We want a fibre laser tube cutting machine for steel fabricators who now saw, drill and notch tube by hand for frames, railings and conveyors. It should cut to length and make holes, slots and shaped ends in one go, with one operator and an overhead crane. Plan on about 120 a year. It's a mid-priced product: buyers compare quotes, but they expect it to stay accurate.

Stock is 6 m long and up to 400 kg, in round, square and rectangular tube. It runs from 20 mm across up to whatever fits a 350 mm circle over the corners, with walls up to 10 mm. The scrap end of each tube should be no more than 250 mm. Features should land within 0.1 mm along the tube, and idle moves along it should reach 50 m/min. Finished parts up to 2 m long should leave by themselves into something we can empty. A tube must not come loose or drop if air or power fails. The usual bay gives us 13.5 m by 2.6 m with doors shut, 3 m of height, and a floor good for a 7.5 t machine without tube. The shop supplies 380 V three-phase at 32 A and 6 bar air through a 12 mm hose. The 3 kW laser source (QBH fibre plug), the chiller and the fume fan (150 mm pipe) are bought separately and stand beside the machine.

We're a welding, sheet-metal and machining shop. There's no money for press dies or injection moulds at this volume, and only a few fitters can do fine alignment, so keep that work short and easy to reach.

The designer's answer:

**What the tube demands**

- A 400 kg tube weighs 3.9 kN. The machine must carry it, centre it and turn it.
- The thinnest stock is the opposite problem. A 20 × 2 mm steel tube weighs 8.7 N/m and would sag about 150 mm on a 6 m span. It must be cut close to a firm hold and propped along its length.
- Rectangular tube needs its two directions centred independently.

**Decisions**

1. **Move the tube, not the head.** A head travelling along a still tube needs 6 m of hood and fume extraction, and it cuts where the tube sags. Here a carriage pushes the tube through a fixed front chuck. The cut is 135 mm beyond the last rollers, under a hood 1,190 mm long. Both chucks turn together. A 6 m table would make the machine about 15.4 m long, so the unloading table is 2,540 mm instead.

2. **Let the rear chuck enter the front one.** The front bore is 370 mm and the rear chuck body 350 mm. If the jaws stopped outside the bore, the scrap end would grow by about 200 mm. Jaws closing round the outside of a 350 mm tube could not enter that bore, so large tube is held from inside:
   - flat inner faces grip 20 to 140 mm from outside;
   - a nose and a step grip bores of 115 to 235 mm and 230 to 350 mm.

3. **Work the rear jaws by two draw rods.** A draw bar slides inside a draw tube, and each moves one opposed pair through links. A rotary double-piston cylinder gives at least 11.1 kN per pair at 6 bar: π/4 × (160² − 45²) × 0.6. The links stand at 21° with the jaws shut and 52° fully open. Each jaw therefore presses with about 2.2 kN when shut and 7.2 kN when fully open, before friction.

4. **Use rollers in the front chuck.** Plain jaws would have to open for every feed step, while rollers let the tube slide. Two 850 mm discs carry one pair each, and racks and pinions keep each pair central. Each jaw has a 63 mm cylinder pulling 1,750 N at 6 bar: π/4 × (63² − 16²) × 0.6. One crossed roller bearing, 400 × 510 × 40 mm, takes radial, axial and tilting load in little length.

5. **Lock the air in.** Seals rubbing on a 440 mm sleeve at 60 rpm would run at 1.4 m/s. These lift off instead, and air is fed only at standstill. Lock valves hold the cylinders, a 0.25 litre receiver steadies each jaw, and radio switches stop the machine once a tenth of the pressure is lost. The rear chuck and the supports also have check valves.

6. **Feed by rack.** A 40 mm ball screw over 7 m long would whirl below 250 rpm; even at 40 mm a turn that is under 10 m/min. A ground helical rack with a pinion of 200 mm a turn gives 3,000 / 10 × 0.2 = 60 m/min. Thrust is 90.7 N m / 31.8 mm = 2,850 N. Two size 30 rails guide the carriage. An eccentric sets each gearmotor's mesh from outside, which spares the fitters shimming.

7. **Size the end stops for a runaway.** About 850 kg at 1 m/s carries 425 J. The motor at 2.5 times rated force adds 356 J over the 50 mm stroke. Each pair of absorbers takes 1,360 J.

8. **Build the bed from box tube.** An 8.2 m casting would need a huge pattern and add weight. Two 500 × 200 × 8 mm girders stand on five legs 2 m apart. With 3.2 kN at mid-span (450 kg of carriage and 200 kg of tube, shared by two girders), a girder bends about 0.007 mm.

9. **Give four swinging supports one raised height.** Servo lifts would add four axes. Instead, each cast nylon roller has an off-centre groove with 30 seats. The operator turns it to the tube size and a plunger locks it, so the tube sits on the chuck axis. Square tube turns inside the seat of its corner circle. The second support takes the most, just before a 400 kg tube reaches the front chuck: 3.9 kN × 3,000 / 3,550 = 3.3 kN. At 6 bar its 125 mm cylinder pulls 6,880 N, which gives 6,880 × 225 / 417 = 3,700 N at the roller. That would leave 0.4 kN for an arm and roller of about 0.5 kN, and the support could sink a little. So a booster under the rear housing, ahead of the air unit, gives 8 bar, which costs shop air: 3,700 × 8 / 6 = 4,900 N. The air unit's filter comes after it, so the booster's inlet needs a filter of its own. Each chuck has its own regulator: the rear one stays at 6 bar, and the front one goes to 8 bar for heavy tube. The radio switches must then be reset from 5.4 to 7.2 bar: left low, they would let a front pair fall to 2 × 1,750 × 5.4 / 6 = 3,150 N under a 3.9 kN tube.

10. **Carry the head on a short portal.** A 250 mm box beam stands on a column and a slim prop. Ball screws suit these short strokes: ±200 mm across, and from 5 to 255 mm above the tube axis. That covers a 350 mm tube. The 2,670 mm roof leaves room for the fibre's arch.

11. **Keep the width down.** The electrical cabinet forms the back of the hood, and the bin lies on the operator's side.

**Making 120 a year**

- **Bed, portal and chuck stand:** sawn tube and cut plate, welded and annealed. Only then are the seats milled or bored. The bed's pads share one plane 830 mm above the floor, so closed tubes need vents and pads need stock.
- **Panels:** laser-cut, brushed, bent and mostly powder-coated. Long rail guards and the table top have slots under their screw heads to absorb hole scatter.
- **Rear spindle housing:** grey iron, cast round one core with draft from its sole. Both bearing seats are bored in one set-up.
- **Spindles and discs:** C45, turned. Bearing seats are ground.
- **Gears:** 42CrMo4, hobbed and nitrided, with bores or seats ground last.
- **Rear jaws:** 16MnCr5, milled, with case-hardened noses.
- **Front jaw slides:** GJS-600 iron, milled from cast bar.
- **Saddle and head slide:** 6061 aluminium, milled from plate.
- **Bought:** rails, racks, bearings, gearmotors, ball screws, cylinders, valves, air booster, cutting head, controls, energy chains and levelling feet.

**Assembly**

1. Level the bed; fit rails and racks.
2. Lower in the bed supports, built aside; add decks and skirts.
3. Fit the carriage and align the spindle housing. Ream the dowel holes through housing and plate together, then build the rear chuck and set its mesh.
4. Build the front chuck on its stand, bolt it down and check both chucks with a test bar.
5. Fit portal, slides and head.
6. Add rear housing, wired cabinet, hood and table.
7. Lay the lines, close the covers and doors, and slide in the drawers.
8. Prove the interlocks and cut samples.

**Check against the brief**

My further changes are not in the model yet, and all of them hold up its release: the booster's filter, check valves on the lift cylinders, steel air tubes at the front jaws, a longer bin, a new way out for the slag drawer, spare jaws, tilting tray, wheel strips, enclosures, the bed's gates and the hood door's lock.

| Target | Verdict |
|---|---|
| 6 m stock | Met: 6,388 mm clear between jaws and hood |
| 400 kg | To be worked out, then tested. At 6 bar the second bed support would be 0.1 kN short, and when a front pair stands upright, its two cylinders would hold the 3.9 kN weight with 3.5 kN. At the booster's 8 bar the support has 4.9 kN for 3.3 + 0.5 = 3.8 kN, and the pair has 4.7 kN. Set to 7.2 bar, the radio switches trip once a tenth of that is lost, at 4.2 kN; a fifth would leave 3.7 kN. The test needs a last part of 1.2 m, which ends short of the table's supports and levers on the pair with about 0.9 kN × 0.7 / 0.1 = 6.3 kN, less what the rear jaws take. Unless sums show that they take 2.1 kN, which brings it down to 4.2 kN, the table needs a support nearer the cut |
| 20 mm to a 350 mm circle, 10 mm wall | Met for gripping round and square: a 140 mm tube still has a 120 mm bore. Missed for rectangles wider than 140 mm with under 35 mm clear inside, which the jaws cannot enter: these need spare jaws with narrower noses, still to be sized. Missed too where one bore needs the nose and the other the step, as in 300 × 150 mm tube: the nose's shoulder stops the tube 21 mm short of the step, so a spare pair must have its step that much further forward. Cutting 10 mm wall to be tested |
| Scrap end 250 mm | Missed: 284 mm on the jaw nose, 305 mm on the step and inner faces |
| 0.1 mm along the tube | To be worked out, then tested |
| 50 m/min | Met: 60 m/min, but slowed to 15 m/min once the carriage is within 300 mm of the hood |
| Parts up to 2 m leave by themselves | Missed for square parts, which may need a push, and for those under 600 mm, which tip toward the slag drawer. To be tested for longer round parts, on a 9° slope, once the bin is longer |
| Hold without air or power | Missed if a hose bursts between a check valve and its cylinder: the supports' valves sit in the valve islands and must move to the lift cylinders, and the front jaws' short hoses behind their lock valves must become steel tubes. Otherwise to be tested; every cylinder has check valves |
| 13.5 × 2.6 × 3 m | To be worked out: 11.99 × 2.33 × 2.67 m, guards not yet counted; they must keep within the bay |
| 7.5 t | To be worked out: 6 to 7 t on estimate, which at worst leaves 0.5 t for the guards, not yet counted |
| 380 V, 32 A | To be worked out: 12 kW is about 18 A at unity power factor, and 32 A covers it down to 0.57. The drives' data must show a better factor, and the buyer must say whether laser source, chiller and fan share this supply |
| Air, fibre and fume connections | Met: 12 mm hose, QBH socket, 150 mm duct bore |
| 120 a year, mid price | Not costed; the price and the fitters' alignment hours are to be worked out before release |

**Trade-offs I accept**

- The scrap end includes 50 mm kept free for the shock absorbers. A third chuck beyond the cut could shorten it, but would add another spindle and drive. Even without those 50 mm it is 255 mm on the step and inner faces, so the buyer must say: is 250 mm worth that price?
- There is no linear scale, so rack and reducer errors reach the work. Their sum, new and worn, is still to be set against the 0.1 mm; if it is over, the carriage needs a scale.
- Rollers are indexed by hand. Sizes between seats ride low: a 48.3 mm tube in the 54 mm seat sits 2.9 mm down.
- A cut part begins 300 mm short of the table and the bin. Unless the next length pushes it on, it comes down across the bin's end, so the bin must reach back to the cut. There it would block the slag drawer, which slides out on the same side and needs another way out. Under 600 mm long, its centre is not over the table at all; for longer parts the handover needs trials. Short parts need a tilting tray, whose room under a 350 mm tube is to be worked out, and square ones strips of free-running wheels, between which 20 mm round tube must not lodge.
- The hood is open below its door and at the outfeed, and the carriage runs along an open bed. A safety edge guards only the hood's mouth. The machine must stand in a fenced, laser-controlled area. A fence alone won't do: the hood must be closed below its door, table and bin enclosed with an interlocked lid, and the bed guarded by gates. These and the hood's door, which now has only a magnetic latch, must stay locked until carriage and chucks stand. That takes a standstill signal, and more inputs than the safety relay's five, which are all taken.

design.py (build123d, millimetres) builds the pieces and their assembly, and ends with product, the parts list, where each made piece names the folder of its shop programs. Its other words: bodies: what moves as one, the first standing still; joins: how the copies of a body hold; joints: a tree, each at 0 in the pose drawn; stops: copies that meet at the end of a range; loops: pins that close a linkage; couples: gears, screws, belts and cables; followers: pushed along until they touch; springs: their two ends; cables: drawn only; order: each copy with the way it comes from, and how far; show: about six seconds of the product at work; yearly: how many are made in a year; spec: the ratings, loads, sizes and flows of such a product; drives: what moves each axis; tools: tool points with their payload; harnesses: wires and cables with their ends, holds and runs, cut to length; tolerances: datums, sizes and fits that matter, by piece. Part 1 of 11:

FILE: design.py
"""Fibre laser tube cutter with two chucks, for tube of 20 to 350 mm by 6 m."""

import math
from collections import defaultdict
from contextlib import contextmanager
from dataclasses import dataclass, replace
from functools import wraps

from build123d import *


# ---------------------------------------------------------------- sizes

AXIS_Z = 1100
SHEET, CASING, SHEET_R, CASING_R = 2, 3, 4, 6  # thicknesses, and the inner radii of their long bends
TAPPED = 4  # sheet that is tapped M4
EDGE_BREAK, WINDOW_GIRTH = 0.3, 800  # brushed onto the outer panels' outlines, and their openings of more than this girth
SCREW_SLOT_L = 7.5  # long panels have slots for their M4 screws, which the heads cover
SPIGOT, DOWEL, DOWEL_L = 4, 10, 45  # height of a centring spigot, and the locating pins
CORNER_R, KEY_CHAMFER, TOOTH_ROOT_R = 0.5, 0.6, 0.38  # inside corners of hardened pieces, edges of keys, and tooth roots in modules
G18, G18_PITCH, PORT_DEPTH = 9.73, 0.907, 11  # port G1/8
PANEL_HOLE, NOTCH_W, NOTCH_REACH, LATCH_FLATS = 22.5, 3.2, 13, 20  # a notch or two flats keep a device from turning in its panel
TUBE_D, TUBE_X0, TUBE_L = 273, 4080, 5000
TUBE_WALL = 6

# Bed
BED_X0, BED_X1, BED_Z0 = 750, 8980, 300
BED_L = BED_X1 - BED_X0
GIRDER_W, GIRDER_H, GIRDER_WALL, GIRDER_Y = 200, 500, 8, 355
GIRDER_VENT, LIFTING_HOLE = 10, 80
BED_IN, BED_OUT, BED_Z1 = GIRDER_Y - GIRDER_W / 2, GIRDER_Y + GIRDER_W / 2, BED_Z0 + GIRDER_H
PAD_IN, PAD_OUT, PAD_T, PAD_X1 = 265, 405, 30, 8950
PAD_Z = BED_Z1 + PAD_T
SHOULDER_X1, SHOULDER_H, RACK_SHOULDER_W = 8800, 4, 18  # of the master rail and of the rack
END_PLATE_T, BULKHEAD_T = 15, 10
NOSE_X1, NOSE_Y, NOSE_Z1, NOSE_T = 9100, 435, 690, 6
LEG_XS = [1000 + 2000 * k for k in range(5)]
LEG_W, LEG_SIDE_T, LEG_WRAP_T = 200, 10, 8
LEG_Z0, LEG_TOE_Z, LEG_TOE_Y, LEG_TOP_Y = 85, 130, 630, 500
FOOT_Y, FOOT_BLOCK_L, FOOT_BLOCK_T = 537, 170, 30
DECK_W, DECK_LIP, DECK_SCREW_Y = 500, 22, 180
SHORT_DECK_L, DECK_SEAM_X = 1510, 2270  # the two short decks meet on one rung
LONG_DECK_L, LONG_DECK_XS = 1940, (4350, 6860)
SHORT_DECK_REST, LONG_DECK_RESTS = 1350, (430, 1790)
DECK_TUBE_W, DECK_TUBE_H = 100, 300  # the rungs of the bed
DECK_TUBE_XS = [DECK_SEAM_X - SHORT_DECK_REST, DECK_SEAM_X + SHORT_DECK_REST, *(x + rest for x in LONG_DECK_XS for rest in LONG_DECK_RESTS)]

# Feed axis: rail 30 with flange blocks, helical rack of module 3
RAILS = {20: (20, 17.5, 60, 6, 9.5, 8.5), 25: (23, 22, 60, 7, 11, 9), 30: (28, 26, 80, 9, 14, 12)}  # width, height, pitch, hole, counterbore, its depth
BLOCKS = {20: (44, 77.5, 30, 4.6, 32, 36), 25: (48, 84, 40, 5.5, 35, 35), 30: (90, 97.5, 42, 6, 72, 52)}  # width, length, top, gap, holes across, along
RAIL_Y, FEED_RAIL_L, FEED_RAIL_XS = 345, 3920, (2840, 6760)
RACK_L, RACK_XS, RACK_H, RACK_W, RACK_PITCH_Y = 2000, (1800, 3800, 5800, 7800), 29, 26, 268
FEED_LEAD = 200  # mm for a turn of the pinion
FEED_PINION_D, RACK_BACK_Y = FEED_LEAD / math.pi, RACK_PITCH_Y + RACK_W
FEED_BACK, FEED_ON = -2130, 4900  # to the collars of the shock absorbers, where the rear jaws stand 6 short of the front rollers
BUFFER_D, BUFFER_H, BUFFER_Z, REAR_BUFFER_Y = 45, 150, 885, 385
BUFFER_STROKE, BUFFER_BORE, BUFFER_ROD, BUFFER_PISTON, BUFFER_BUTTON_D, BUFFER_BUTTON_T = 50, 32, 15, 15, 34, 14
SWITCH_Y, SWITCH_L, SWITCH_W = 421, 130, 30
SWITCH_SPOTS = ((1200, 1), (1730, 1), (1820, -1), (8600, 1))  # x and side

# Skirts
CARRIER = 30
SKIRT_Y, SKIRT_Z0, SKIRT_Z1 = BED_OUT + CARRIER + SHEET, 305, 790
SKIRT_SEAMS, SKIRT_X1, SEAM = (2800, 4800, 6800), 8465, 2
SKIRT_TOE_X, SKIRT_TIP_X, SKIRT_LIP, SKIRT_KICK = 975, 1245, 16, 6
GUARD_Z0, GUARD_IN, GUARD_X0 = 757, 440, 1135
GUARD_L = SKIRT_SEAMS[1] - GUARD_X0
CARRIER_ZS = (327, 773)
TROUGH_X0, TROUGH_L, TROUGH_Y, TROUGH_W, TROUGH_H = 900, 2500, 575, 150, 120
CHAIN_GUARD_XS, CHAIN_GUARD_L, CHAIN_GUARD_W, CHAIN_GUARD_Z1 = (1800, 5100), 3300, 140, 885
GUARD_POST_PITCH, GUARD_POST_T, GUARD_POST_W, GUARD_POST_ARM = 1750, 15, 40, 60
TROUGH_ARM_XS = (1400, 6200)
GLIDE_X0, GLIDE_L, GLIDE_LIP, GLIDE_TONGUE = 4900, 3400, 30, 70

# Rear housing
REAR_X0, REAR_X1, REAR_Z1 = 135, BED_X0 - END_PLATE_T, 1540
REAR_BROW_X, REAR_BROW_Z, REAR_KNEE_Z = 368, 1522, 960
REAR_DOOR_W, REAR_DOOR_H, REAR_DOOR_Z = 760, 1000, 900
REAR_LEG_X, REAR_LEG_Y, REAR_LEG, REAR_LEG_Z0 = 205, 390, 100, 170
TRIM_T = 5
LIGHT_W, LIGHT_T = 22, 8
REAR_LIGHT_X, REAR_LIGHT_Z, REAR_LIGHT_L = 228, 925, 625

# Carriage
CARRIAGE_X, CARRIAGE_L, CARRIAGE_W, CARRIAGE_T = 3390, 720, 840, 25
CARRIAGE_Z = PAD_Z + BLOCKS[30][2] + CARRIAGE_T
FEED_BLOCK_X, BLOCK_OIL_AT = 295, 42
FEED_MOTOR_X, FEED_MOTOR_Y, FEED_MOTOR_SUNK = -190, RACK_PITCH_Y - FEED_PINION_D / 2, 10
COVER_L, COVER_Y, COVER_Z0, COVER_Z1, COVER_R, COVER_FLANGE = 710, 442, 836, 1410, 60, 40
BAND_Z0, BAND_Z1, BAND_LIGHT_L, BAND_CORNER, COVER_RIM = 1050, 1150, 460, 25, 16
GEARMOTOR_PCD, GEARMOTOR_SPIGOT, GEARMOTOR_SHAFT, GEARMOTOR_SHOULDER, GEARMOTOR_REACH = 130, 110, 25, 5, 50  # planetary square 115
GEARMOTOR_L, FEED_GEARMOTOR_L = 275, 320  # to the encoder, without and with a brake
PINION_L, PINION_HUB, PINION_SEAT, PINION_KEY, PINION_KEY_TO, END_WASHER_D, END_WASHER_T = 50, 44, 45.5, 8, 15.8, 35, 8
MOTOR_PLATE_T = 18
FEED_PLATE_L, FEED_PLATE_W, FEED_PLATE_BODY, FEED_PLATE_GAP = 220, 126, 150, 3
MESH_THROW, MESH_SET, MESH_PIVOT = 2, 2.5, 10.2  # of the eccentric that sets a mesh, the room in its slots, and the hole that a motor plate swings on
MESH_ECCENTRIC_D, MESH_ECCENTRIC_L, MESH_COLLAR_D, MESH_COLLAR_T, MESH_FLATS = 22, 12, 34, 5, 30

# Rear chuck; lengths along its axis count from the back of the chuck body
REAR_CHUCK_X, REAR_BODY_D, REAR_BODY_L, REAR_FACE_T = 3720, 350, 235, 45
REAR_BODY_BORE, REAR_BODY_FLOOR, FACE_SPIGOT = 316, 25, 3
REAR_FACE = REAR_BODY_L + REAR_FACE_T
REAR_BEARING, WAVE_WASHER_H = (100, 180, 34), 4  # 6220
HOUSING_BACK, HOUSING_FRONT, HOUSING_W, HOUSING_FOOT_W, HOUSING_FOOT_T = -320, -55, 224, 340, 30
HOUSING_FACE, HOUSING_BORE, LEDGE_IN, CAP_T, REAR_SEAL = HOUSING_FRONT + SPIGOT, 164, 130, 10, (120, 150, 12)
REAR_SPINDLE_END, REAR_SPINDLE_BORE, REAR_PILOT, REAR_GEAR_BACK, REAR_KEY, REAR_KEY_TO = -405, 48, 96, -375, 28, 56.4
ADAPTER_D, ADAPTER_T, ROTARY_SPIGOT = 230, 20, 110
REAR_MODULE, REAR_TEETH, REAR_PINION_TEETH, GEAR_W = 3, 100, 20, 35
BACKLASH, GEAR_WINDOW, GEAR_WINDOW_CIRCLE, REAR_GEAR_HUB = 0.02, 60, 210, 124  # a mesh is set to twice BACKLASH
REAR_KEY_L, LOCK_NUT_D, LOCK_NUT_T, BEARING_RELIEF = 40, 130, 20, 186
REAR_CENTRES = REAR_MODULE * (REAR_TEETH + REAR_PINION_TEETH) / 2
JAW_T, JAW_W, JAW_SHUT, REAR_JAW_STROKE = 105, 35, 10, 60  # the inner face grips 20 to 140
JAW_NOSE_T, JAW_GRIP, JAW_STOP = 47.5, 21, 7  # the nose grips bores of 115 to 235, and the step behind it 230 to 350
REAR_JAW_OPEN = TUBE_D / 2 - TUBE_WALL - JAW_T - JAW_SHUT
LINK_L, LINK_W, LUG_T, LINK_PIN, EYE_R = 140, 32, 16, 10, 12
SLIDER_PIN_R, SLIDER_PIN_AT, CROSSHEAD_R = 83, 218, 32  # the links stand at 21 to 52 degrees
CROSSHEAD_SHUT, CROSSHEAD_AT, CROSSHEAD_OPEN = (SLIDER_PIN_AT - math.sqrt(LINK_L**2 - (SLIDER_PIN_R + out - CROSSHEAD_R) ** 2) for out in (0, REAR_JAW_OPEN, REAR_JAW_STROKE))
DRAW_STROKE = CROSSHEAD_OPEN - CROSSHEAD_SHUT
BAR_HEAD_BACK, TUBE_HEAD_BACK, TUBE_HEAD_W, DRAW_THREAD = 36, 110, 75, 18
DRAW_BAR_L, DRAW_TUBE_L = 455, 385  # between shoulders
DRAW_BAR, DRAW_TUBE = (25, 0, 16, 2), (45, 25, 36, 1.5)  # outside, bore, thread, pitch
DRAW_PLAY, DRAW_GUIDE_L = 0.03, 60  # the bar slides greased in the tube, and the tube in the spindle's nose, which keeps each pair of jaws central
ROTARY_L, ROTARY_BORE, PISTON_T = 196, 160, 20

# Front chuck; lengths along its axis count from the inner face of the rear disc
FRONT_CHUCK_X, DISC_D, DISC_T, CHUCK_BORE = 9025, 850, 30, 370
CAGE, POST_AT, POST_D, POST_PILOT = 100, 278, 50, 30
SLOT_U, SLOT_NECK, SLOT_HEAD, SLOT_LIP, SLOT_DEPTH = 208, 18, 30, 7, 15
ROLLER_D, ROLLER_L, ROLLER_AT, ROLLER_SHAFT, SLEEVE_D, ECCENTRIC = 44, 260, 25, 15, 24, 0.5
NEEDLE_D, NEEDLE_L, ROLLER_BORE, SLEEVE_COLLAR_D, SLEEVE_COLLAR_T, SLEEVE_FLATS = 21, 22, 17, 30, 4, 27
FRAME_IN, FRAME_OUT, FRAME_BACK, SLIDE_BACK, SLIDE_HALF, SLIDE_T, EAR_Z0 = 135, 159, 46, 74, 230, 49, 29
FRONT_JAW_SHUT, FRONT_JAW_STROKE, FRONT_JAW_AT = 10 + ROLLER_D / 2, 170, (TUBE_D + ROLLER_D) / 2
JAW_CYLINDER_U, JAW_CYLINDER_W, JAW_CYLINDER_L, JAW_CYLINDER_FRONT, EAR_FRONT, EAR_BACK = 321, 78, 219, 2, -18, 28
SYNC_MODULE, SYNC_TEETH, SYNC_U, SYNC_RACK_W, SYNC_RACK_H, SYNC_RACK_TEETH, SYNC_FIRST_GAP = 1.5, 18, 256, 12, 31.5, 42, -22
SYNC_R, SYNC_BACKLASH, SYNC_RACK_STEP, SYNC_HUB, STUD_D = SYNC_MODULE * SYNC_TEETH / 2, 0.08, 0.5, 18, 12
SYNC_TEETH_ZS, RACK_GROOVE_W, RACK_GROOVE_H, RACK_GROOVE_L, RACK_DOWEL, RACK_DOWEL_L = (2, 22), 14, 3, 480, 6, 32
FRONT_BEARING = (400, 510, 40)  # crossed roller ring
FRONT_JOURNAL, DISC_SPIGOT_D = FRONT_BEARING[0] - 0.03, FRONT_BEARING[0] - 0.12  # slip fits, g5 and f7
CLAMP_RING_D, CLAMP_RING_T, CLAMP_GAP = 576, 18, 0.5
STAND_BACK, STAND_FRONT, STAND_HALF, STAND_TOP, STAND_FOOT_T = -140, -90, 380, 340, 25
STAND_FOOT_X0, STAND_GUSSET_Y = 8805, 308
FRONT_FLANGE_D, FRONT_FLANGE_T, FRONT_COLLAR_D, STAND_BORE = 560, 40, 440, 480
AIR_RING_D, AIR_RING_L, AIR_RING_BORE, AIR_PITCH, AIR_GROOVE, AIR_SLEEVE_D, AIR_SLEEVE_NOSE = 570, 62, 441, 14, 4, 439.8, 8
AIR_SEAL_W, AIR_SEAL_SEAT, LOCK_VALVE_H = 10, 460, 25
AIR_CIRCLE, AIR_WAY, AIR_WAY_Z, AIR_PORT_VS, GASKET_T, GASKET_GAP = 385, 5, -21, (-25, -60), 2, 1.6
GASKET_RIM, GASKET_EYE = 2.5, 12
RECEIVER_D, RECEIVER_L, RECEIVER_WALL, RECEIVER_END, RECEIVER_AT, RECEIVER_TURN = 70, 96, 3, 8, (378, 95), -78
FRONT_MODULE, FRONT_TEETH, FRONT_PINION_TEETH = 4, 170, 34
FRONT_CENTRES = FRONT_MODULE * (FRONT_TEETH + FRONT_PINION_TEETH) / 2
CHUCK_GUARD_X0, CHUCK_GUARD_X1, CHUCK_GUARD_Z0 = 8995, 9150, 650
GEAR_GUARD_EAVE, GEAR_GUARD_RIDGE, GEAR_GUARD_TOP, GUARD_GAP = 230, 100, FRONT_CENTRES + 90, 3

# Supports; lengths count from the pivot, toward the roller
SUPPORT_D, SUPPORT_W, SUPPORT_SHAFT = 450, 370, 40
GROOVE_ROOT, GROOVE_OFFSET, GROOVE_PLAY = 137.5, 82.5, 1
SUPPORT_UP_Z, BED_SUPPORT_Z, TABLE_SUPPORT_Z = 870, 680, 620  # of the rollers; right down they are at 560, with their rims under the table's top
INDEX_SIZES = (350, 345, 340, 330, 323.9, 304.8, 300, 273, 250, 244.5, 219.1, 200, 193.7, 177.8, 168.3, 150, 139.7, 127, 114.3, 100, 88.9, 76.1, 70, 60.3, 54, 42.4, 38, 30, 25, 20)  # round tube, or square tube over its corners
INDEX_R, INDEX_AT, INDEX_T = 85, 195, 8
INDEX_D, INDEX_HOLE, PLUNGER_REACH = 198, 8.1, 7.5
PIVOT_Z, ARM_L, ARM_W, ARM_KNEE, ARM_Y, ARM_T, LEVER_L = 700, 450, 90, (195, -60), 192, 15, 310
PIVOT_D, PIVOT_TUBE_D, PIVOT_TUBE_BORE, BUSH_D, BUSH_L = 40, 70, 46, 50, 40
PIVOT_PLAY = 0.12  # off the bare pin: the zinc and the closing of the pressed bushes take part of it
SUPPORT_HUB, SUPPORT_BORE = 50, SUPPORT_SHAFT + 0.2  # the nylon turns on its axle only while it is set
SUPPORT_END_GAP = 2  # between the roller and each arm, as the nylon swells
INDEX_SUNK = SUPPORT_W / 2 + INDEX_T + SUPPORT_END_GAP - ARM_Y
CHEEK_Y, CHEEK_T, SEAT_Z, SEAT, SEAT_WALL, TIE_XS, TIE_T = 236, 10, 395, 60, 8, (-185, 745), 12
HEEL_X0, HEEL_X1, HEEL_Z, HEEL_T = 510, 710, 110 - PIVOT_Z, 12
LIFT_FOOT, LIFT_SHUT, LIFT_STROKE, LIFT_PIN, LIFT_CLEVIS, LIFT_LUG_T = (665, -520), 600, 200, 25, 130, 70
FORK_PIN, FORK_GAP, FORK_W, FORK_L, FORK_SLOT, FORK_NOSE = 30, 30, 55, 110, 54, 38  # rod clevis ISO 8140, M27 x 2
LIFT_BORE, LIFT_ROD, LIFT_PISTON, LIFT_SQUARE, LIFT_CAP, LIFT_CAP_ZS = 125, 32, 30, 136, 55, (50, 155 + LIFT_STROKE)  # ISO 15552
BED_PIVOT_XS, TABLE_PIVOT_XS = (4475, 7015), (10070, 11290)

# Portal and slides
BEAM_X1, BEAM, BEAM_Z, BEAM_Y0, BEAM_Y1, BEAM_CAP_T = 9000, 250, 1825, -500, 680, 6
COLUMN, COLUMN_X, COLUMN_Y, PORTAL_FOOT_T, PORTAL_WALL, SLING_HOLE = 200, 8850, 555, 25, 10, 50
PROP_X, PROP_Y, PROP_L, PROP_W, PROP_WALL = 8675, -475, 150, 50, 5
CROSS_RAIL_L, CROSS_RAIL_Z, CROSS_BAR_T, CROSS_BLOCK_Y, CROSS_TRAVEL = 710, 95, 36, 110, 200
SCREW_PAD_T, SCREW_H, NUT_H, SCREW_HALF, SCREW_BASE_END, SCREW_MOTOR_AT, SCREW_LEAD = 15, 28, 33, 260, 345, 360, 10
NUT_HOUSING_L, BALL_NUT_D, STOP_U, STOP_D, SERVO_SPIGOT, COUPLING_ROOM = 40, 36, 42, 20, 70, 44
NUT_GREASE_U, NUT_GREASE_V, NUT_GREASE_AT, SADDLE_GREASE_WAY, SADDLE_GREASE_X = -24, 9, 14, 4, 8
SADDLE_X0 = BEAM_X1 + CROSS_BAR_T + BLOCKS[25][2]
SADDLE_T, SADDLE_Z0, LIFT_SCREW_Z = 24, 1580, 1870
HEAD_RAIL_L, HEAD_RAIL_Y, HEAD_BLOCK_ZS, HEAD_NUT_Z = 520, 70, (1820, 1980), 1900
HEAD_SLIDE_X0, HEAD_SLIDE_T = SADDLE_X0 + SADDLE_T + SCREW_H + NUT_H, 20
SADDLE_HALF, BELLOWS_END, BELLOWS_FOLDS, FOLD_DEPTH, BELLOWS_T = 140, 415, 22, 15, 1
SLIDE_HALF_W, SLIDE_NECK, SLIDE_COVER_GAP = 98, 55, 3
HEAD_BACK, NOZZLE_Z, HEAD_DOWN, HEAD_UP = 54, 1300, -195, 55
CUT_X = HEAD_SLIDE_X0 + HEAD_SLIDE_T + HEAD_BACK

# Hood and cabinet
HOOD_X0, HOOD_X1, HOOD_Y0, HOOD_Y1, HOOD_Z1 = 8470, 9660, -550, 1160, 2670
BAR, BAR_WALL, LIGHT_WALL = 40, TAPPED, 4
FRAME_Z1, FRAME_Y = HOOD_Z1 - SHEET, HOOD_Y0 + SHEET + BAR / 2
PILLAR_W, PILLAR_Z0, PANEL_LIP = 410, 310, 20
REAR_POST_X, MID_POST_X = HOOD_X0 + SHEET + BAR / 2, HOOD_X0 + PILLAR_W - SHEET - BAR / 2
CORNER_X1, CORNER_Y1, BROW_Z = 9627, -468, 1320
DOOR_X0, DOOR_X1, DOOR_Z0, DOOR_Z1, DOOR_RISE = 8884, 9584, 1177, 2624, 132
HANDLE_X, HANDLE_Z, HANDLE_L = 9520, 1805, 480
SCREEN_W, SCREEN_H, SCREEN_Z, BUTTON_Z, BUTTON_PITCH, FLAP_Z, FLAP_H = 298, 480, 1586, 1291, 52, 1212, 54
SCREEN_D = 42
MOUTH_Y0, MOUTH_Y1, MOUTH_Z0, MOUTH_Z1 = PROP_Y + PROP_W / 2, SKIRT_Y + 8, PAD_Z + GUARD_GAP, COVER_Z1 + 50  # where the carriage enters
EDGE_W, EDGE_H, EDGE_LEAD_HOLE = 25, 40, 12  # the safety edge round it
LAMP_X0, LAMP_Y1, LAMP_H = 9535, -325, 40
FACE_KNEE_Y, FACE_TIP_Y, KNEE_R, BEAD_W, FACE_RETURN = 405, 790, 45, 38, 30
CABINET_Y0, CABINET_Y1, CABINET_Z0, CABINET_SHELF_Z = 850, HOOD_Y1 - PANEL_LIP - 2, 100, 2120
CABINET_X, CABINET_W = (HOOD_X0 + HOOD_X1) / 2, HOOD_X1 - HOOD_X0 - 2 * SHEET
CABINET_RIM, CABINET_DOOR_W, CABINET_DOOR_H, CABINET_DOOR_Z = 60, 556, 1990, 1110
SEAL_W, SEAL_INSET, FILTER, FILTER_CUTOUT, FILTER_Z, FAN_D, FAN_L = 12, 7, 204, 177, 500, 150, 85
PARTITION_X = 9098
DUCT_X, DUCT_Z, DUCT_D, DUCT_MITRE, DUCT_STAY_T = 9440, 1335, 154, 30, 5  # its mouth faces the cut from 230 away
KNUCKLE_D, KNUCKLE_L, HINGE_PIN, HINGE_OUT, DOOR_SWING, HINGE_LUG, HINGE_PLAY = 16, 30, 8, 10, 110, 12, 0.2

# Unloading table, bin and drawers
TABLE_X0, TABLE_X1, TABLE_Y0, TABLE_Y1, TABLE_Z0 = 9535, 12075, -525, 486, 35
LIP_Y, LIP_Z0, LIP_Z1, RIDGE_Y, RIDGE_Z = -588, 638, 724, 389, 882
KERB_Y, KERB_Z0, KERB_Z1 = -456, 784, 905
OPENING_X0, OPENING_X1, OPENING_Y0, OPENING_Y1 = 160, 700, -313, 225
TABLE_POST_XS, TABLE_POST_YS, SOLE_T = (9568, 10985, 12042), (-492, 452), 15
BIN_Y0, BIN_FRONT_Z, BIN_BACK_Z = -1148, 565, 610
BIN_LIP, BIN_FLOOR_T, BIN_MAT_T = 22, 10, 50
SLAG_W, SLAG_Z0, SLAG_Z1, SLAG_SEAT_T = 540, 200, 620, 5
SCRAP_X, SCRAP_L, SCRAP_W, SCRAP_Z0, SCRAP_Z1, GUIDE_T = 2240, 470, 800, 62, 280, 4

# Cables and hoses
LANE, TIE_SLOT_L, TIE_SLOT_W = 26, 12, 5  # a bundle is tied between two slots
ENTRY_L, ENTRY_W, GROMMET_D, GROMMET_WALL, GLAND_HOLE, LEAD_HOLE = 130, 50, 40, 4, 25, 16
BED_WAY_D, BED_WAY_Z, BED_EXIT_X, CHAIN_FEED_X, LIFT_FEED = 70, 350, 8660, 5250, 395  # the girders serve as ducts
CHAIN_BEND_X, CHAIN_END, CHAIN_COMB, CHAIN_WALL = 2140, 50, 30, 4
CROSS_CHAIN_X, SHELF_H, LINE_RAIL_Z = 8900, 22, 1985
BOARD_L, BOARD_W, BOARD_T, BOARD_AT = 240, 100, 1.6, 18

# ---------------------------------------------------------------- features

X, Y, Z = Vector(1, 0, 0), Vector(0, 1, 0), Vector(0, 0, 1)
SIDES = (-1, 1)
CUT = Mode.SUBTRACT
STANDING = (Align.CENTER, Align.CENTER, Align.MIN)
PITCH = {4: 0.7, 5: 0.8, 6: 1, 8: 1.25, 10: 1.5, 12: 1.75, 16: 2, 24: 3}
TAPPING_D, TAPPING_L, TAPPING_PILOT = 4.2, 13, 3.3
CLEARANCE = {4: 4.5, TAPPING_D: 5, 5: 5.5, 6: 6.6, 8: 9, 10: 11, 12: 13.5, 16: 17.5}
CAP_HEAD = {4: (7, 3), 5: (8.5, 4), 6: (10, 5), 8: (13, 6), 10: (16, 8), 12: (18, 10), 16: (24, 14)}  # across, key
COUNTERBORE = {4: 8, 5: 10, 6: 11, 8: 15, 10: 18, 12: 20, 16: 26}


def facing(at, way=Z, across=None):
    """A place whose z points along way, and whose x points along across."""
    return Location(Plane(origin=at, z_dir=way, x_dir=across or (Y if abs(way.X) > 0.9 else X)))


def spot(place, *at):
    """A point of a placed piece, in the frame that it is placed in."""
    return (place * Pos(*at or (0, 0, 0))).position


def heading(place, way=Z):
    return spot(place, *way) - spot(place)


def spaced(count, pitch):
    return [(k - (count - 1) / 2) * pitch for k in range(count)]


def corners(x, y, z=0):
    return [(i * x, j * y, z) for i in SIDES for j in SIDES]


def polar(r, angle):
    return r * math.cos(math.radians(angle)), r * math.sin(math.radians(angle))


def circle_of(count, d, z=0, start=0):
    return [(*polar(d / 2, start + 360 * k / count), z) for k in range(count)]


def both_sides(half):
    """An outline from its half on the plus side, which is given from the bottom up."""
    return [*half, *((-p[0], *p[1:]) for p in reversed(half))]


def laid(place, points):
    """An outline as it lies at a place."""
    return [(*tuple(spot(place, u, v, 0))[:2], *radius) for u, v, *radius in points]


def block(x0, x1, y0, y1, z0, z1, mode=Mode.ADD):
    with Locations(((x0 + x1) / 2, (y0 + y1) / 2, (z0 + z1) / 2)):
        Box(abs(x1 - x0), abs(y1 - y0), abs(z1 - z0), mode=mode)


def boss(d, length, *starts, way=Z, mode=Mode.ADD):
    with Locations(*[facing(start, way) for start in starts or [(0, 0, 0)]]):
        Cylinder(d / 2, length, align=STANDING, mode=mode)


def bore(d, length, *starts, way=Z):
    boss(d, length, *starts, way=way, mode=CUT)


def outline(points):
    """A sketch through corners (u, v), or (u, v, radius) where they are rounded."""
    with BuildSketch() as sketch:
        Polygon(*[p[:2] for p in points], align=None)
        for u, v, radius in (p for p in points if len(p) > 2):
            fillet(sketch.vertices().sort_by_distance((u, v, 0))[0], radius)
    return sketch.sketch


def oblong(u0, u1, v0, v1, *radius):
    return [(u0, v0, *radius), (u1, v0, *radius), (u1, v1, *radius), (u0, v1, *radius)]


def hexagon(flats):
    return [polar(flats / math.sqrt(3), 60 * k) for k in range(6)]


def prism(axis, section, start, end, mode=Mode.ADD):
    """Extrudes a sketch or an outline along an axis. Its coordinates are y, z along x; x, z along y; x, y along z."""
    plane, way = {"x": (Plane.YZ, X), "y": (Plane.XZ, Y), "z": (Plane.XY, Z)}[axis]
    sketch = outline(section) if isinstance(section, list) else section
    extrude(Pos(way * start) * (plane * sketch), amount=abs(end - start), dir=way * math.copysign(1, end - start), mode=mode)


def turned(profile, mode=Mode.ADD):
    """Revolves an outline of (radius, z) about z."""
    revolve(Plane.XZ * outline(profile), Axis.Z, mode=mode)


def stepped(start, *steps, hole=0):
    """The profile of a shaft from start, through steps of (diameter, z where it ends)."""
    points, z = [(hole / 2, start)], start
    for d, end in steps:
        points += [(d / 2, z), (d / 2, end)]
        z = end
    return [*points, (hole / 2, z)]


def round_edges(rims):
    """The edges (diameter, z) that lie about z."""
    rounds = edges().filter_by(GeomType.CIRCLE).filter_by(lambda edge: math.hypot(edge.arc_center.X, edge.arc_center.Y) < 1)
    return [edge for edge in rounds if any(abs(2 * edge.radius - d) < 0.25 and abs(edge.arc_center.Z - z) < 0.01 for d, z in rims)]


def lead_in(size, *rims):
    chamfer(round_edges(rims), size)


def round_off(radius, *rims):
    fillet(round_edges(rims), radius)


def cut_rims():
    """The edges where the two faces of a flat or bent sheet meet its outline and its windows."""
    beside, rims = defaultdict(list), []
    for face in faces():
        for edge in face.edges():
            beside[edge].append(face)
    skin = list(faces().sort_by(SortBy.AREA)[-2:])
    for face in skin:
        for wire in (face.outer_wire(), *(window for window in face.inner_wires() if window.length > WINDOW_GIRTH)):
            for edge in wire.edges():
                first, second = (other.normal_at(edge @ 0.5) for other in beside[edge])
                if first.dot(second) < 0.999:
                    rims.append(edge)
                else:
                    skin += [other for other in beside[edge] if other not in skin]
    return rims


def brushed(make_blank):
    """Breaks the cut edges of a panel. The function's blank is the panel with its edges still square."""

    @wraps(make_blank)
    def make_panel():
        with BuildPart() as part:
            add(make_blank())
            chamfer(cut_rims(), EDGE_BREAK)
        return part.part

    make_panel.blank = make_blank
    return make_panel


def folded(path, t):
    """The section of a bent sheet that lies to the left of path. A bend's inner radius is t, or the corner's third number."""
    points = [Vector(*p[:2]) for p in path]
    lefts = [Z.cross((b - a).normalized()) for a, b in zip(points, points[1:])]
    near, far = [], []
    for k, point in enumerate(points):
        before, after = lefts[max(k - 1, 0)], lefts[min(k, len(lefts) - 1)]
        other = point + (before + after) * (t / (1 + before.dot(after)))
        turn, r = before.cross(after).Z, path[k][2] if len(path[k]) > 2 else t
        near.append((point.X, point.Y, r + t * (turn > 0))[: 3 if abs(turn) > 1e-6 else 2])
        far.append((other.X, other.Y, r + t * (turn < 0))[: 3 if abs(turn) > 1e-6 else 2])
    return near + far[::-1]


def channel(u0, u1, v0, v1, t, *radius):
    """The section of a sheet bent to a U, with its back at v0 and its legs up to v1."""
    path = [(u0, v1), (u0, v0, *radius), (u1, v0, *radius), (u1, v1)]
    return folded(path if v1 > v0 else path[::-1], t)


def tray(length, width, depth, r=SHEET):
    """A sheet on z = 0 with four flanges bent up and relieved corners."""
    bend, flat = r + SHEET, r + 2 * SHEET
    block(bend - length / 2, length / 2 - bend, flat - width / 2, width / 2 - flat, 0, SHEET)
    prism("y", channel(-length / 2, length / 2, 0, depth, SHEET, r), flat - width / 2, width / 2 - flat)
    prism("x", channel(-width / 2, width / 2, 0, depth, SHEET, r), flat - length / 2, length / 2 - flat)


def box_tube(axis, w, h, wall, start, end):
    prism(axis, oblong(-w / 2, w / 2, -h / 2, h / 2, 2 * wall), start, end)
    prism(axis, oblong(wall - w / 2, w / 2 - wall, wall - h / 2, h / 2 - wall, wall), start, end, CUT)


def gear(module, teeth, backlash=BACKLASH):
    """The outline of a 20 degree spur gear with a tooth on +x."""
    r = module * teeth / 2
    base, root, tip = r * math.cos(math.radians(20)), r - 1.25 * module, r + module
    blend = TOOTH_ROOT_R * module
    lean = math.acos(base / max(root + blend, base))
    toe, toe_angle = root + blend * (1 - math.sin(lean)), math.degrees(blend * math.cos(lean) / root)
    low = max(base, toe)

    def involute(radius):
        angle = math.acos(base / max(radius, base))
        return math.tan(angle) - angle

    def flank(radius, k, side):
        return polar(radius, 360 * k / teeth + side * math.degrees((math.pi * module / 2 - backlash) / (2 * r) + involute(r) - involute(radius)))

    def foot(k, side):
        return Vector(flank(toe, k, side)).rotate(Axis.Z, side * toe_angle) * (root / toe)

    edges = []
    for k in range(teeth):
        for side in SIDES:
            edges.append(Edge.make_three_point_arc(*(flank(radius, k, side) for radius in (low, r, tip))))
            edges.append(Edge.make_tangent_arc(foot(k, side), foot(k, side) - foot(k + side, -side), flank(toe, k, side)))
            if low > toe:
                edges.append(Edge.make_line(flank(toe, k, side), flank(low, k, side)))
        edges += [Edge.make_three_point_arc(flank(tip, k, -1), polar(tip, 360 * k / teeth), flank(tip, k, 1)), Edge.make_line(foot(k, 1), foot(k + 1, -1))]
    return Face(Wire(edges))


def keyway(width, reach, z0, z1):
    prism("z", oblong(0, reach, -width / 2, width / 2, CORNER_R), z0, z1, CUT)


@dataclass(frozen=True)
class Screws:
    """A pattern of like screws. Each seat lies under a head, with the shank along its -z; grip is the thickness that is clamped.

    through: the thickness of the tapped piece, where its holes go right through.
    """

    kind: str
    d: int
    length: int
    grip: float
    seats: tuple
    through: float = 0

    def at(self, *places):
        return replace(self, seats=tuple(place * seat for place in places for seat in self.seats))

    def within(self, place):
        """The pattern in the coordinates of a piece that stands at place."""
        return self.at(place.inverse())

    def where(self, test):
        return replace(self, seats=tuple(seat for seat in self.seats if test(seat.position)))

    def raised(self, height):
        """The same screws with so much more under their heads."""
        return replace(self, grip=self.grip + height, seats=tuple(seat * Pos(0, 0, height) for seat in self.seats))

    def __add__(self, other):
        return replace(self, seats=self.seats + other.seats)

    @property
    def size(self):
        return f"{'M' * (self.d in PITCH)}{self.d}x{self.length}"

    @property
    def floor(self):
        return max(self.length + math.ceil(3 * PITCH[self.d]), self.grip + self.through)

    @property
    def threads(self):
        return [thread(False, self.d, spot(seat, 0, 0, -self.grip), spot(seat, 0, 0, -self.floor)) for seat in self.seats]


CAP, SUNK, PANEL, DARK = "Cap screw", "Countersunk screw", "Panel screw", "Black panel screw"
TAPPING, DARK_TAPPING = "Tapping screw", "Black tapping screw"


def screws(kind, d, length, grip, points, way=Z, through=0):
    """way: the side on which the heads lie."""
    return Screws(kind, d, length, grip, tuple(facing(point, way) for point in points), through)


def sheet_screws(points, way=Z, grip=SHEET, kind=TAPPING):
    """They cut their own thread in thin sheet."""
    return screws(kind, TAPPING_D, TAPPING_L, grip, points, way)


def eye_bolts(points, way=Z):
    """Tapped holes for the M12 eye bolts that a piece is lifted by."""
    return screws(CAP, 12, 20, 0, points, way)


def thread(male, d, start, end, pitch=None):
    return {"male": male, "d": d, "pitch": pitch or PITCH[d], "from": list(start), "to": list(end)}


def port_thread(place):
    return thread(False, G18, spot(place), spot(place, 0, 0, 2 - PORT_DEPTH), G18_PITCH)


def ports(*places):
    """Ports G1/8. The z of each place points out of its mouth."""
    for place in places:
        bore(G18, PORT_DEPTH, spot(place), way=heading(place, -Z))


def holes(pattern, d, top, bottom):
    with Locations(*[seat * Pos(0, 0, bottom) for seat in pattern.seats]):
        Cylinder(d / 2, top - bottom, align=STANDING, mode=CUT)


def countersink(pattern):
    if pattern.kind == SUNK:
        with Locations(*[seat * Pos(0, 0, -0.62 * pattern.d) for seat in pattern.seats]):
            Cone(pattern.d / 2, 1.12 * pattern.d, 0.62 * pattern.d, align=STANDING, mode=CUT)


def clear(pattern, sunk=0):
    """Clearance holes, counterbored by sunk, or countersunk."""
    holes(pattern, CLEARANCE[pattern.d], 0, -pattern.grip)
    countersink(pattern)
    if sunk:
        holes(pattern, COUNTERBORE[pattern.d], sunk, 0)


def clear_slots(pattern):
    """Clearance holes, drawn out to slots along the x of their seats."""
    with BuildSketch(*[Plane(seat) for seat in pattern.seats]) as slots:
        SlotOverall(SCREW_SLOT_L, CLEARANCE[pattern.d])
    extrude(slots.sketch, amount=-pattern.grip, mode=CUT)


def mesh_slots(pattern, width, way):
    """The outlines of slots along way, round screws that stand along z."""
    u, v = (width / 2 + MESH_SET * abs(part) for part in (way.X, way.Y))
    return [oblong(x - u, x + u, y - v, y + v, width / 2 - 0.25) for x, y, _ in (seat.position for seat in pattern.seats)]


@dataclass(frozen=True)
class MeshSetting:
    """A motor plate swings on its pivot screw. An eccentric under the setter moves it along way, and the locks stand in slots."""

    pivot: Screws
    locks: Screws
    setter: Screws
    way: Vector

    @property
    def patterns(self):
        return self.pivot + self.locks, self.setter

    @property
    def slots(self):
        return mesh_slots(self.locks, CLEARANCE[self.locks.d], self.way) + mesh_slots(self.setter, MESH_ECCENTRIC_D, Z.cross(self.way))

    @property
    def eccentric(self):
        seat = self.setter.seats[0]
        return facing(spot(seat, 0, 0, -MESH_COLLAR_T), heading(seat), Z.cross(self.way))


def mesh_holes(setting, z0, z1):
    holes(setting.pivot, MESH_PIVOT, 0, -setting.pivot.grip)
    for slot in setting.slots:
        prism("z", slot, z0, z1, CUT)


def keyed_hole(place):
    """A panel hole with the notch of IEC 60947-5-1, for a device that is twisted."""
    with BuildSketch(Plane(place)) as hole:
        Circle(PANEL_HOLE / 2)
        Rectangle(NOTCH_W, NOTCH_REACH, align=(Align.CENTER, Align.MIN))
    extrude(hole.sketch, amount=-TAPPED, mode=CUT)


def tap(*patterns):
    for pattern in patterns:
        holes(pattern, pattern.d, -pattern.grip, -pattern.floor)


def pilot_holes(pattern):
    holes(pattern, TAPPING_PILOT, -pattern.grip, -pattern.length)


def tie_slots(place, *seats):
    """Slots for cable ties in a sheet that stands at place. A seat lies on the sheet, with its z out of it and its x along the bundle."""
    for seat in seats:
        with BuildSketch(Plane(place.inverse() * seat)) as slots:
            with GridLocations(0, LANE, 1, 2):
                SlotOverall(TIE_SLOT_L, TIE_SLOT_W)
        extrude(slots.sketch, amount=-6, mode=CUT)


def entry_section(length, width, grown=0):
    with BuildSketch() as sketch:
        if length > width:
            SlotOverall(length + 2 * grown, width + 2 * grown)
        else:
            Circle(width / 2 + grown)
    return sketch.sketch


def entries(place, length, width, *seats):
    """Openings for grommets in a sheet that stands at place."""
    for seat in seats:
        extrude(place.inverse() * seat * entry_section(length, width), amount=-TAPPED, mode=CUT)


S235, DC01, C45, ALLOY, CASE = "mild steel S235", "steel DC01", "steel C45", "alloy steel 42CrMo4", "case-hardening steel 16MnCr5"
ALUMINIUM, STAINLESS = "aluminium 6061-T6", "stainless steel 304"
BLACK, GRAPHITE, PALE, WHITE = "#232324 paint", "#5c5c5e paint", "#c4c4c4 paint", "#f2f2f2 paint"
BRIGHT, BLACKENED, ZINC = "steel", "blackened steel", "zinc steel"
PIECES = {}


def made(name, material, finish, **more):
    """Enters a piece that the shop makes in the list of pieces."""
    PIECES[name] = {"folder": name.lower().replace(" ", "_"), "material": material, "finish": finish, **more}
    return lambda function: function


def bought(name, sold_as, finish=None, grams=None, material="steel", **more):
    """Enters a bought part; standard parts need their name only."""
    PIECES[name] = {"bought": sold_as, **({"finish": finish} if finish else {}), **({"grams": grams, "material": material} if grams else {}), **more}
    return lambda function: function


# ---------------------------------------------------------------- sockets, terminals and fittings of the bought units

ROUND_SOCKETS = {"M23": (23, 30), "M17": (17, 18), "M12": (12, 12), "M8": (8, 10), "BNC": (10, 14)}  # across, and how far they stand out
FLAT_SOCKETS = {"RJ45": (12, 13), "D-sub 15": (26, 6), "D-sub 37": (56, 6), "pluggable 5.08 2": (11, 8)}  # width and depth
FITTING_L = 14


@dataclass(frozen=True)
class Socket:
    """Where a line ends on the face of a unit. size: a hose's diameter, or the pitch of a row of terminals."""

    by: str
    at: tuple
    way: Vector
    size: float = 0
    ways: int = 1
    nut: bool = False

    @property
    def mouth(self):
        stands = FITTING_L if self.by == "fitting" else ROUND_SOCKETS.get(self.by.split()[0], (0, 0))[1]
        return facing(self.at, self.way) * Pos(0, 0, stands)


def terminals(at, way, ways, pitch):
    return Socket("ferrule", at, way, pitch, ways)


def push_in(d, at, way):
    return Socket("fitting", at, way, d)


def union(d, at, way):
    """A screwed hose fitting for cutting gas of 25 bar."""
    return Socket("fitting", at, way, d, nut=True)


def gearmotor_sockets(length):
    return {"power": Socket("M23 6", (0, 64, -245), Y), "encoder": Socket("M17 12", (0, 50, -length - 20), Y)}


def servo_sockets(length, side):
    return {"power": Socket("M17 7", (side * 40, 0, length - 55), X * side), "encoder": Socket("M17 12", (side * 40, 0, length - 18), X * side)}


def device_terminals(piece, x=0, **rows):
    """Each row: top (1) or bottom (-1), its tier from the back, its ways and their pitch."""
    return {name: terminals((x, side * RAIL_DEVICES[piece][1] / 2, 26 + 15 * tier), Y * side, ways, pitch) for name, (side, tier, ways, pitch) in rows.items()}


RELAY_MODULE = 22.5
RAIL_DEVICES = {"Main breaker": (54, 85, 76), "Drive breaker": (54, 85, 76), "Control breaker": (36, 85, 76), "Contactor": (45, 85, 104), "Power supply": (70, 125, 120), "Safety relay": (3 * RELAY_MODULE, 100, 120), "Motion controller": (200, 122, 66), "Terminal strip": (100, 56, 48)}
SERVO_L, BRAKE_SERVO_L, VALVE_XS, OIL_YS = 138, 178, spaced(4, 34), spaced(6, 14)
DRIVE_SOCKETS = {
    "mains": terminals((0, 108, 45), Y, 4, 10),
    "mains on": terminals((0, 108, 70), Y, 4, 10),
    "control": terminals((0, 108, 98), Y, 2, 8),
    "control on": terminals((0, 108, 116), Y, 2, 8),
    "torque off": terminals((0, 108, 140), Y, 3, 5),
    "torque off on": terminals((0, 108, 158), Y, 3, 5),
    "bus": Socket("RJ45", (0, 40, 185), Z),
    "bus on": Socket("RJ45", (0, 70, 185), Z),
    "motor": terminals((0, -108, 45), -Y, 6, 8),
    "encoder": Socket("D-sub 15", (0, -108, 85), -Y),
    "brake": terminals((0, -108, 140), -Y, 2, 5),
}
BUTTON_SOCKETS = {"contacts": terminals((0, -9.5, -33), -Y, 2, 5)}
LIGHT_SOCKETS = {"supply": Socket("M8 4", (0, 0, 0), -Z)}
SOCKETS = {
    "Gearmotor case": gearmotor_sockets(GEARMOTOR_L),
    "Feed gearmotor case": gearmotor_sockets(FEED_GEARMOTOR_L),
    "Cross servo": servo_sockets(SERVO_L, 1),
    "Head servo": servo_sockets(BRAKE_SERVO_L, -1),
    "Large drive": DRIVE_SOCKETS,
    "Small drive": DRIVE_SOCKETS,
    "Main switch": {"line": terminals((0, 35, -60), Y, 4, 14), "load": terminals((0, -35, -60), -Y, 4, 14)},
    "Main breaker": device_terminals("Main breaker", line=(1, 0, 3, 18), load=(-1, 0, 3, 18)),
    "Control breaker": device_terminals("Control breaker", line=(-1, 0, 2, 18), load=(1, 0, 2, 18), branch=(1, 1, 2, 18)),
    "Drive breaker": device_terminals("Drive breaker", line=(-1, 0, 3, 18), load=(1, 0, 3, 18)),
    "Contactor": device_terminals("Contactor", top=(1, 0, 3, 13), bottom=(-1, 0, 3, 13), branch=(-1, 1, 3, 13), coil=(-1, 2, 4, 8)),
    "Power supply": device_terminals("Power supply", line=(1, 0, 2, 10), earth=(1, 1, 1, 10), load=(-1, 0, 2, 10)),
    "Safety relay": {
        **device_terminals("Safety relay", -RELAY_MODULE, valves=(-1, 0, 2, 5), rear=(-1, 3, 4, 5)),
        **device_terminals("Safety relay", first=(1, 0, 4, 5), second=(1, 1, 4, 5), door=(1, 2, 4, 5), supply=(-1, 0, 2, 5), drives=(-1, 1, 3, 5), halt=(-1, 2, 2, 5), stop=(-1, 3, 6, 3.5)),
        **device_terminals("Safety relay", RELAY_MODULE, laser=(1, 3, 4, 5), edge=(-1, 2, 4, 5), table=(-1, 3, 4, 5)),
    },
    "Motion controller": {
        **device_terminals("Motion controller", supply=(-1, 0, 2, 5), enable=(-1, 1, 2, 5)),
        "bus": Socket("RJ45", (78, 22, 66), Z),
        "laser": Socket("D-sub 15", (20, 22, 66), Z),
        "board": Socket("D-sub 37", (-60, -22, 66), Z),
        "screen": Socket("RJ45", (0, -22, 66), Z),
        "head": Socket("M12 12", (45, -22, 66), Z),
        "sensor": Socket("BNC", (78, -22, 66), Z),
    },
    "Terminal strip": {name: terminals((x, side * 28, 22), Y * side, 1, 10) for name, x, side in (("mains", 40, 1), ("drives", 20, 1), ("supply", -40, 1), ("cabinet", 40, -1), ("bed", 20, -1))},
    "Cabinet fan": {"lead": Socket("lead", (0, -FAN_D / 2, 15 - FAN_L), -Y)},
    "Feed switch": {"signal": Socket("M8 4", (-SWITCH_L / 2, 0, 10), -X)},
    "Rear light": LIGHT_SOCKETS,
    "Band light": LIGHT_SOCKETS,
    "Warning lamp": {"lead": Socket("lead", (CORNER_X1 - BAR / 2 - HOOD_X1, SHEET, -LAMP_H / 2), Y)},
    "Door interlock": {"contacts": Socket("M8 4", (45, 15, 11), X)},
    "Safety edge": {"contacts": Socket("M8 4", (0, MOUTH_Y1 + EDGE_W / 2, MOUTH_Z1 - 60), X)},
    "Grip monitor": {"signal": Socket("M8 4", (0, -30, 16), -Y)},
    "Air receiver": {name: push_in(6, (RECEIVER_D / 2, 0, z), X) for name, z in (("inlet", 18), ("outlet", 52))},
    "Pale button": BUTTON_SOCKETS,
    "Dark button": BUTTON_SOCKETS,
    "Clamp button": {"contacts": terminals((0, 0, -40), -Z, 2, 5)},
    "Stop button": {"contacts": terminals((0, 0, -40), -Z, 4, 4)},
    "Screen": {"supply": Socket("pluggable 5.08 2", (-120, 24, SCREEN_H / 2 - 7), Z), "network": Socket("RJ45", (-92, 24, SCREEN_H / 2 - 7), Z)},
    "Air unit": {"inlet": push_in(12, (-75, 20, 40), -X), "rear": push_in(12, (75, 20, 28), X), "front": push_in(12, (0, -30, 50), -Y), "switch": Socket("M12 4", (-52, 30, 45), Y)},
    "Air booster": {"inlet": push_in(12, (-54, -40, 50), -X), "outlet": push_in(12, (0, -78, 29), -Z)},
    "Valve island": {
        "supply": push_in(12, (-72, 20, 28), -X),
        "coils": Socket("M12 17", (0, 40, 28), Y),
        **{f"port {2 * k + line + 1}": push_in(8, (x, -40, z), -Y) for k, x in enumerate(VALVE_XS) for line, z in enumerate((18, 38))},
        **{f"input {k + 1}": Socket("M8 4", (x + 17, -40, 28), -Y) for k, x in enumerate(VALVE_XS[:2])},
    },
    "Cylinder switch": {"lead": Socket("lead", (-11, 0, 3), Z)},
    "Lift cylinder": {name: push_in(8, (0, LIFT_SQUARE / 2, z + LIFT_CAP / 2), Y) for name, z in zip(("down", "up"), LIFT_CAP_ZS)},
    "Air distributor": {f"port {k + 1}": push_in(8, (x, 41, z - ROTARY_L - 26), Y) for k, (x, z, _) in enumerate(corners(10, 12))},
    "Oil pump": {"outlet": push_in(4, (-60, 55, 100), -X), "supply": Socket("M12 4", (-30, 95, 60), Y)},

    "Oil distributor": {"inlet": push_in(4, (0, 0, 22), Z), **{f"outlet {k + 1}": push_in(4, (10, y, 12), X) for k, y in enumerate(OIL_YS)}},
    "Oil nozzle": {"inlet": push_in(4, (0, 0, 6), Z)},
    "Gas valves": {"oxygen": union(10, (-40, 0, 0), -Z), "nitrogen": union(10, (40, 0, 0), -Z), "outlet": union(10, (-72, 0, 25), -X), "coils": Socket("M12 4", (0, 33, 25), Y)},
    "Cutting head": {
        "fibre": Socket("mould", (0, 0, 450), Z),
        "focus": Socket("M12 12", (72, -13, 208), Z),
        "sensor": Socket("BNC", (72, 13, 208), Z),
        "gas": union(10, (10, -34.5, 58), -Y),
        **{f"water {k + 1}": push_in(6, (-14, side * 28, z), Y * side) for k, (side, z) in enumerate(((1, 262), (-1, 262), (-1, 316), (1, 316)))},
        **{f"plug water {k + 1}": push_in(6, (0, side * 14, z), Y * side) for k, (side, z) in enumerate(((-1, 405), (1, 380)))},
    },
}


def sockets(piece):
    for socket in SOCKETS[piece].values():
        mouth, inward = spot(socket.mouth), -socket.way
        if socket.by == "fitting":
            boss(socket.size + 6, FITTING_L + 1, spot(socket.mouth, 0, 0, -3), way=inward)
            boss(socket.size + 3, 3, mouth, way=inward)
            if socket.nut:
                extrude(socket.mouth * outline(hexagon(socket.size + 7)), amount=-10)
        elif socket.by == "ferrule":
            bore(min(0.6 * socket.size, 6), 6, *[spot(socket.mouth, x, 0, 0) for x in spaced(socket.ways, socket.size)], way=inward)
        elif socket.by in FLAT_SOCKETS:
            width, depth = FLAT_SOCKETS[socket.by]
            extrude(socket.mouth * outline(oblong(-width / 2, width / 2, -4, 4, 1)), amount=-depth, mode=CUT)
        elif size := ROUND_SOCKETS.get(socket.by.split()[0]):
            boss(size[0], size[1] + 3, mouth, way=inward)


# ---------------------------------------------------------------- standard parts


def make_screw(kind, d, length):
    head, key = CAP_HEAD[d]
    shank = [(0, -length), (0.4 * d, -length), (d / 2, 0.1 * d - length)]
    with BuildPart() as part:
        if kind == CAP:  # ISO 4762
            turned([*shank, (d / 2, 0), (head / 2, 0), (head / 2, 0.9 * d), (head / 2 - 0.1 * d, d), (0, d)])
            prism("z", hexagon(key), 0.45 * d, d, CUT)
        elif kind == SUNK:  # ISO 10642
            turned([*shank, (d / 2, -0.62 * d), (1.12 * d, 0), (0, 0)])
            prism("z", hexagon(round(0.65 * d)), -0.44 * d, 0, CUT)
        else:  # ISO 7380
            r = {4: 3.8, 5: 4.75, 6: 5.25, 8: 7}[d]
            turned([*shank, (d / 2, 0), (r, 0), (r, 0.12 * d), (0.8 * r, 0.36 * d), (0.42 * r, 0.55 * d), (0, 0.55 * d)])
            prism("z", hexagon(0.6 * d), 0.22 * d, 0.55 * d, CUT)
    return part.part


def make_tapping_screw():
    r = TAPPING_D / 2
    with BuildPart() as part:  # ISO 7049
        turned([(0, -TAPPING_L), (0.4, -TAPPING_L), (r, 3.4 - TAPPING_L), (r, 0), (4, 0), (4, 2), (2.7, 3.4), (0, 3.4)])
        for u, v in ((2.2, 0.5), (0.5, 2.2)):
            block(-u, u, -v, v, 1.2, 3.4, CUT)
    return part.part


EARTH_SCREW = screws(CAP, 6, 12, 1, [(0, 0, 1)])  # over a cable's ring lug
STUD_FLANGE = 4


@bought("Earth screw", "earth screw M6 x 12 with captive toothed lock washer", "brass", 6, threads=[thread(True, 6, (0, 0, 0), (0, 0, -EARTH_SCREW.length))])
def make_earth_screw():
    with BuildPart() as part:
        boss(EARTH_SCREW.d, EARTH_SCREW.length, way=-Z)
        prism("z", [polar(6.5 - k % 2, 15 * k) for k in range(24)], 0, 0.7)
        prism("z", hexagon(10), 0.7, 4.7)
    return part.part


@bought("Earth stud", "weld-on earth stud M6 with flange, toothed washer and nut", "copper", 16, "steel")
def make_earth_stud():
    """A ring lug lies on z = 0, between flange and washer"""
    with BuildPart() as part:
        turned(stepped(-STUD_FLANGE, (20, 0), (EARTH_SCREW.d, 8)))
        prism("z", [polar(6.5 - k % 2, 15 * k) for k in range(24)], 1, 1.7)
        prism("z", hexagon(10), 1.7, 6.7)
    return part.part


@bought("Nut M10", "ISO4032 M10", BLACKENED)
def make_nut():
    with BuildPart() as part:
        prism("z", hexagon(16), 0, 8.4)
        bore(10, 8.4)
    return part.part


def make_ring(inner, outer, width, edge=0):
    with BuildPart() as part:
        turned(oblong(inner / 2, outer / 2, 0, width))
        if edge:
            chamfer(part.edges().filter_by(GeomType.CIRCLE), edge)
    return part.part


def make_inner_ring(d, outside, width):
    with BuildPart() as part:
        add(make_ring(d, d + 0.32 * (outside - d), width))
        with Locations((0, 0, width / 2)):
            Torus((d + outside) / 4, 0.15 * (outside - d))  # the row of balls
    return part.part


def make_outer_ring(d, outside, width):
    with BuildPart() as part:
        add(make_ring(d + 0.32 * (outside - d) + 0.5, outside, width))
        with Locations((0, 0, width / 2)):
            Torus((d + outside) / 4, 0.15 * (outside - d) + 0.25, mode=CUT)  # the raceway, by which the balls hold it endways
    return part.part


CIRCLIPS = {15: (14.3, 18.7, 1), 25: (23.9, 29.9, 1.2), 30: (28.6, 35.6, 1.5), 40: (37.5, 46.3, 1.75)}  # DIN 471: groove, outside, thickness


def make_circlip(d):
    groove, outside, t = CIRCLIPS[d]
    with BuildPart() as part:
        turned(oblong(groove / 2, outside / 2, 0, t))
        block(0, outside, -1.5, 1.5, 0, t, CUT)
    return part.part
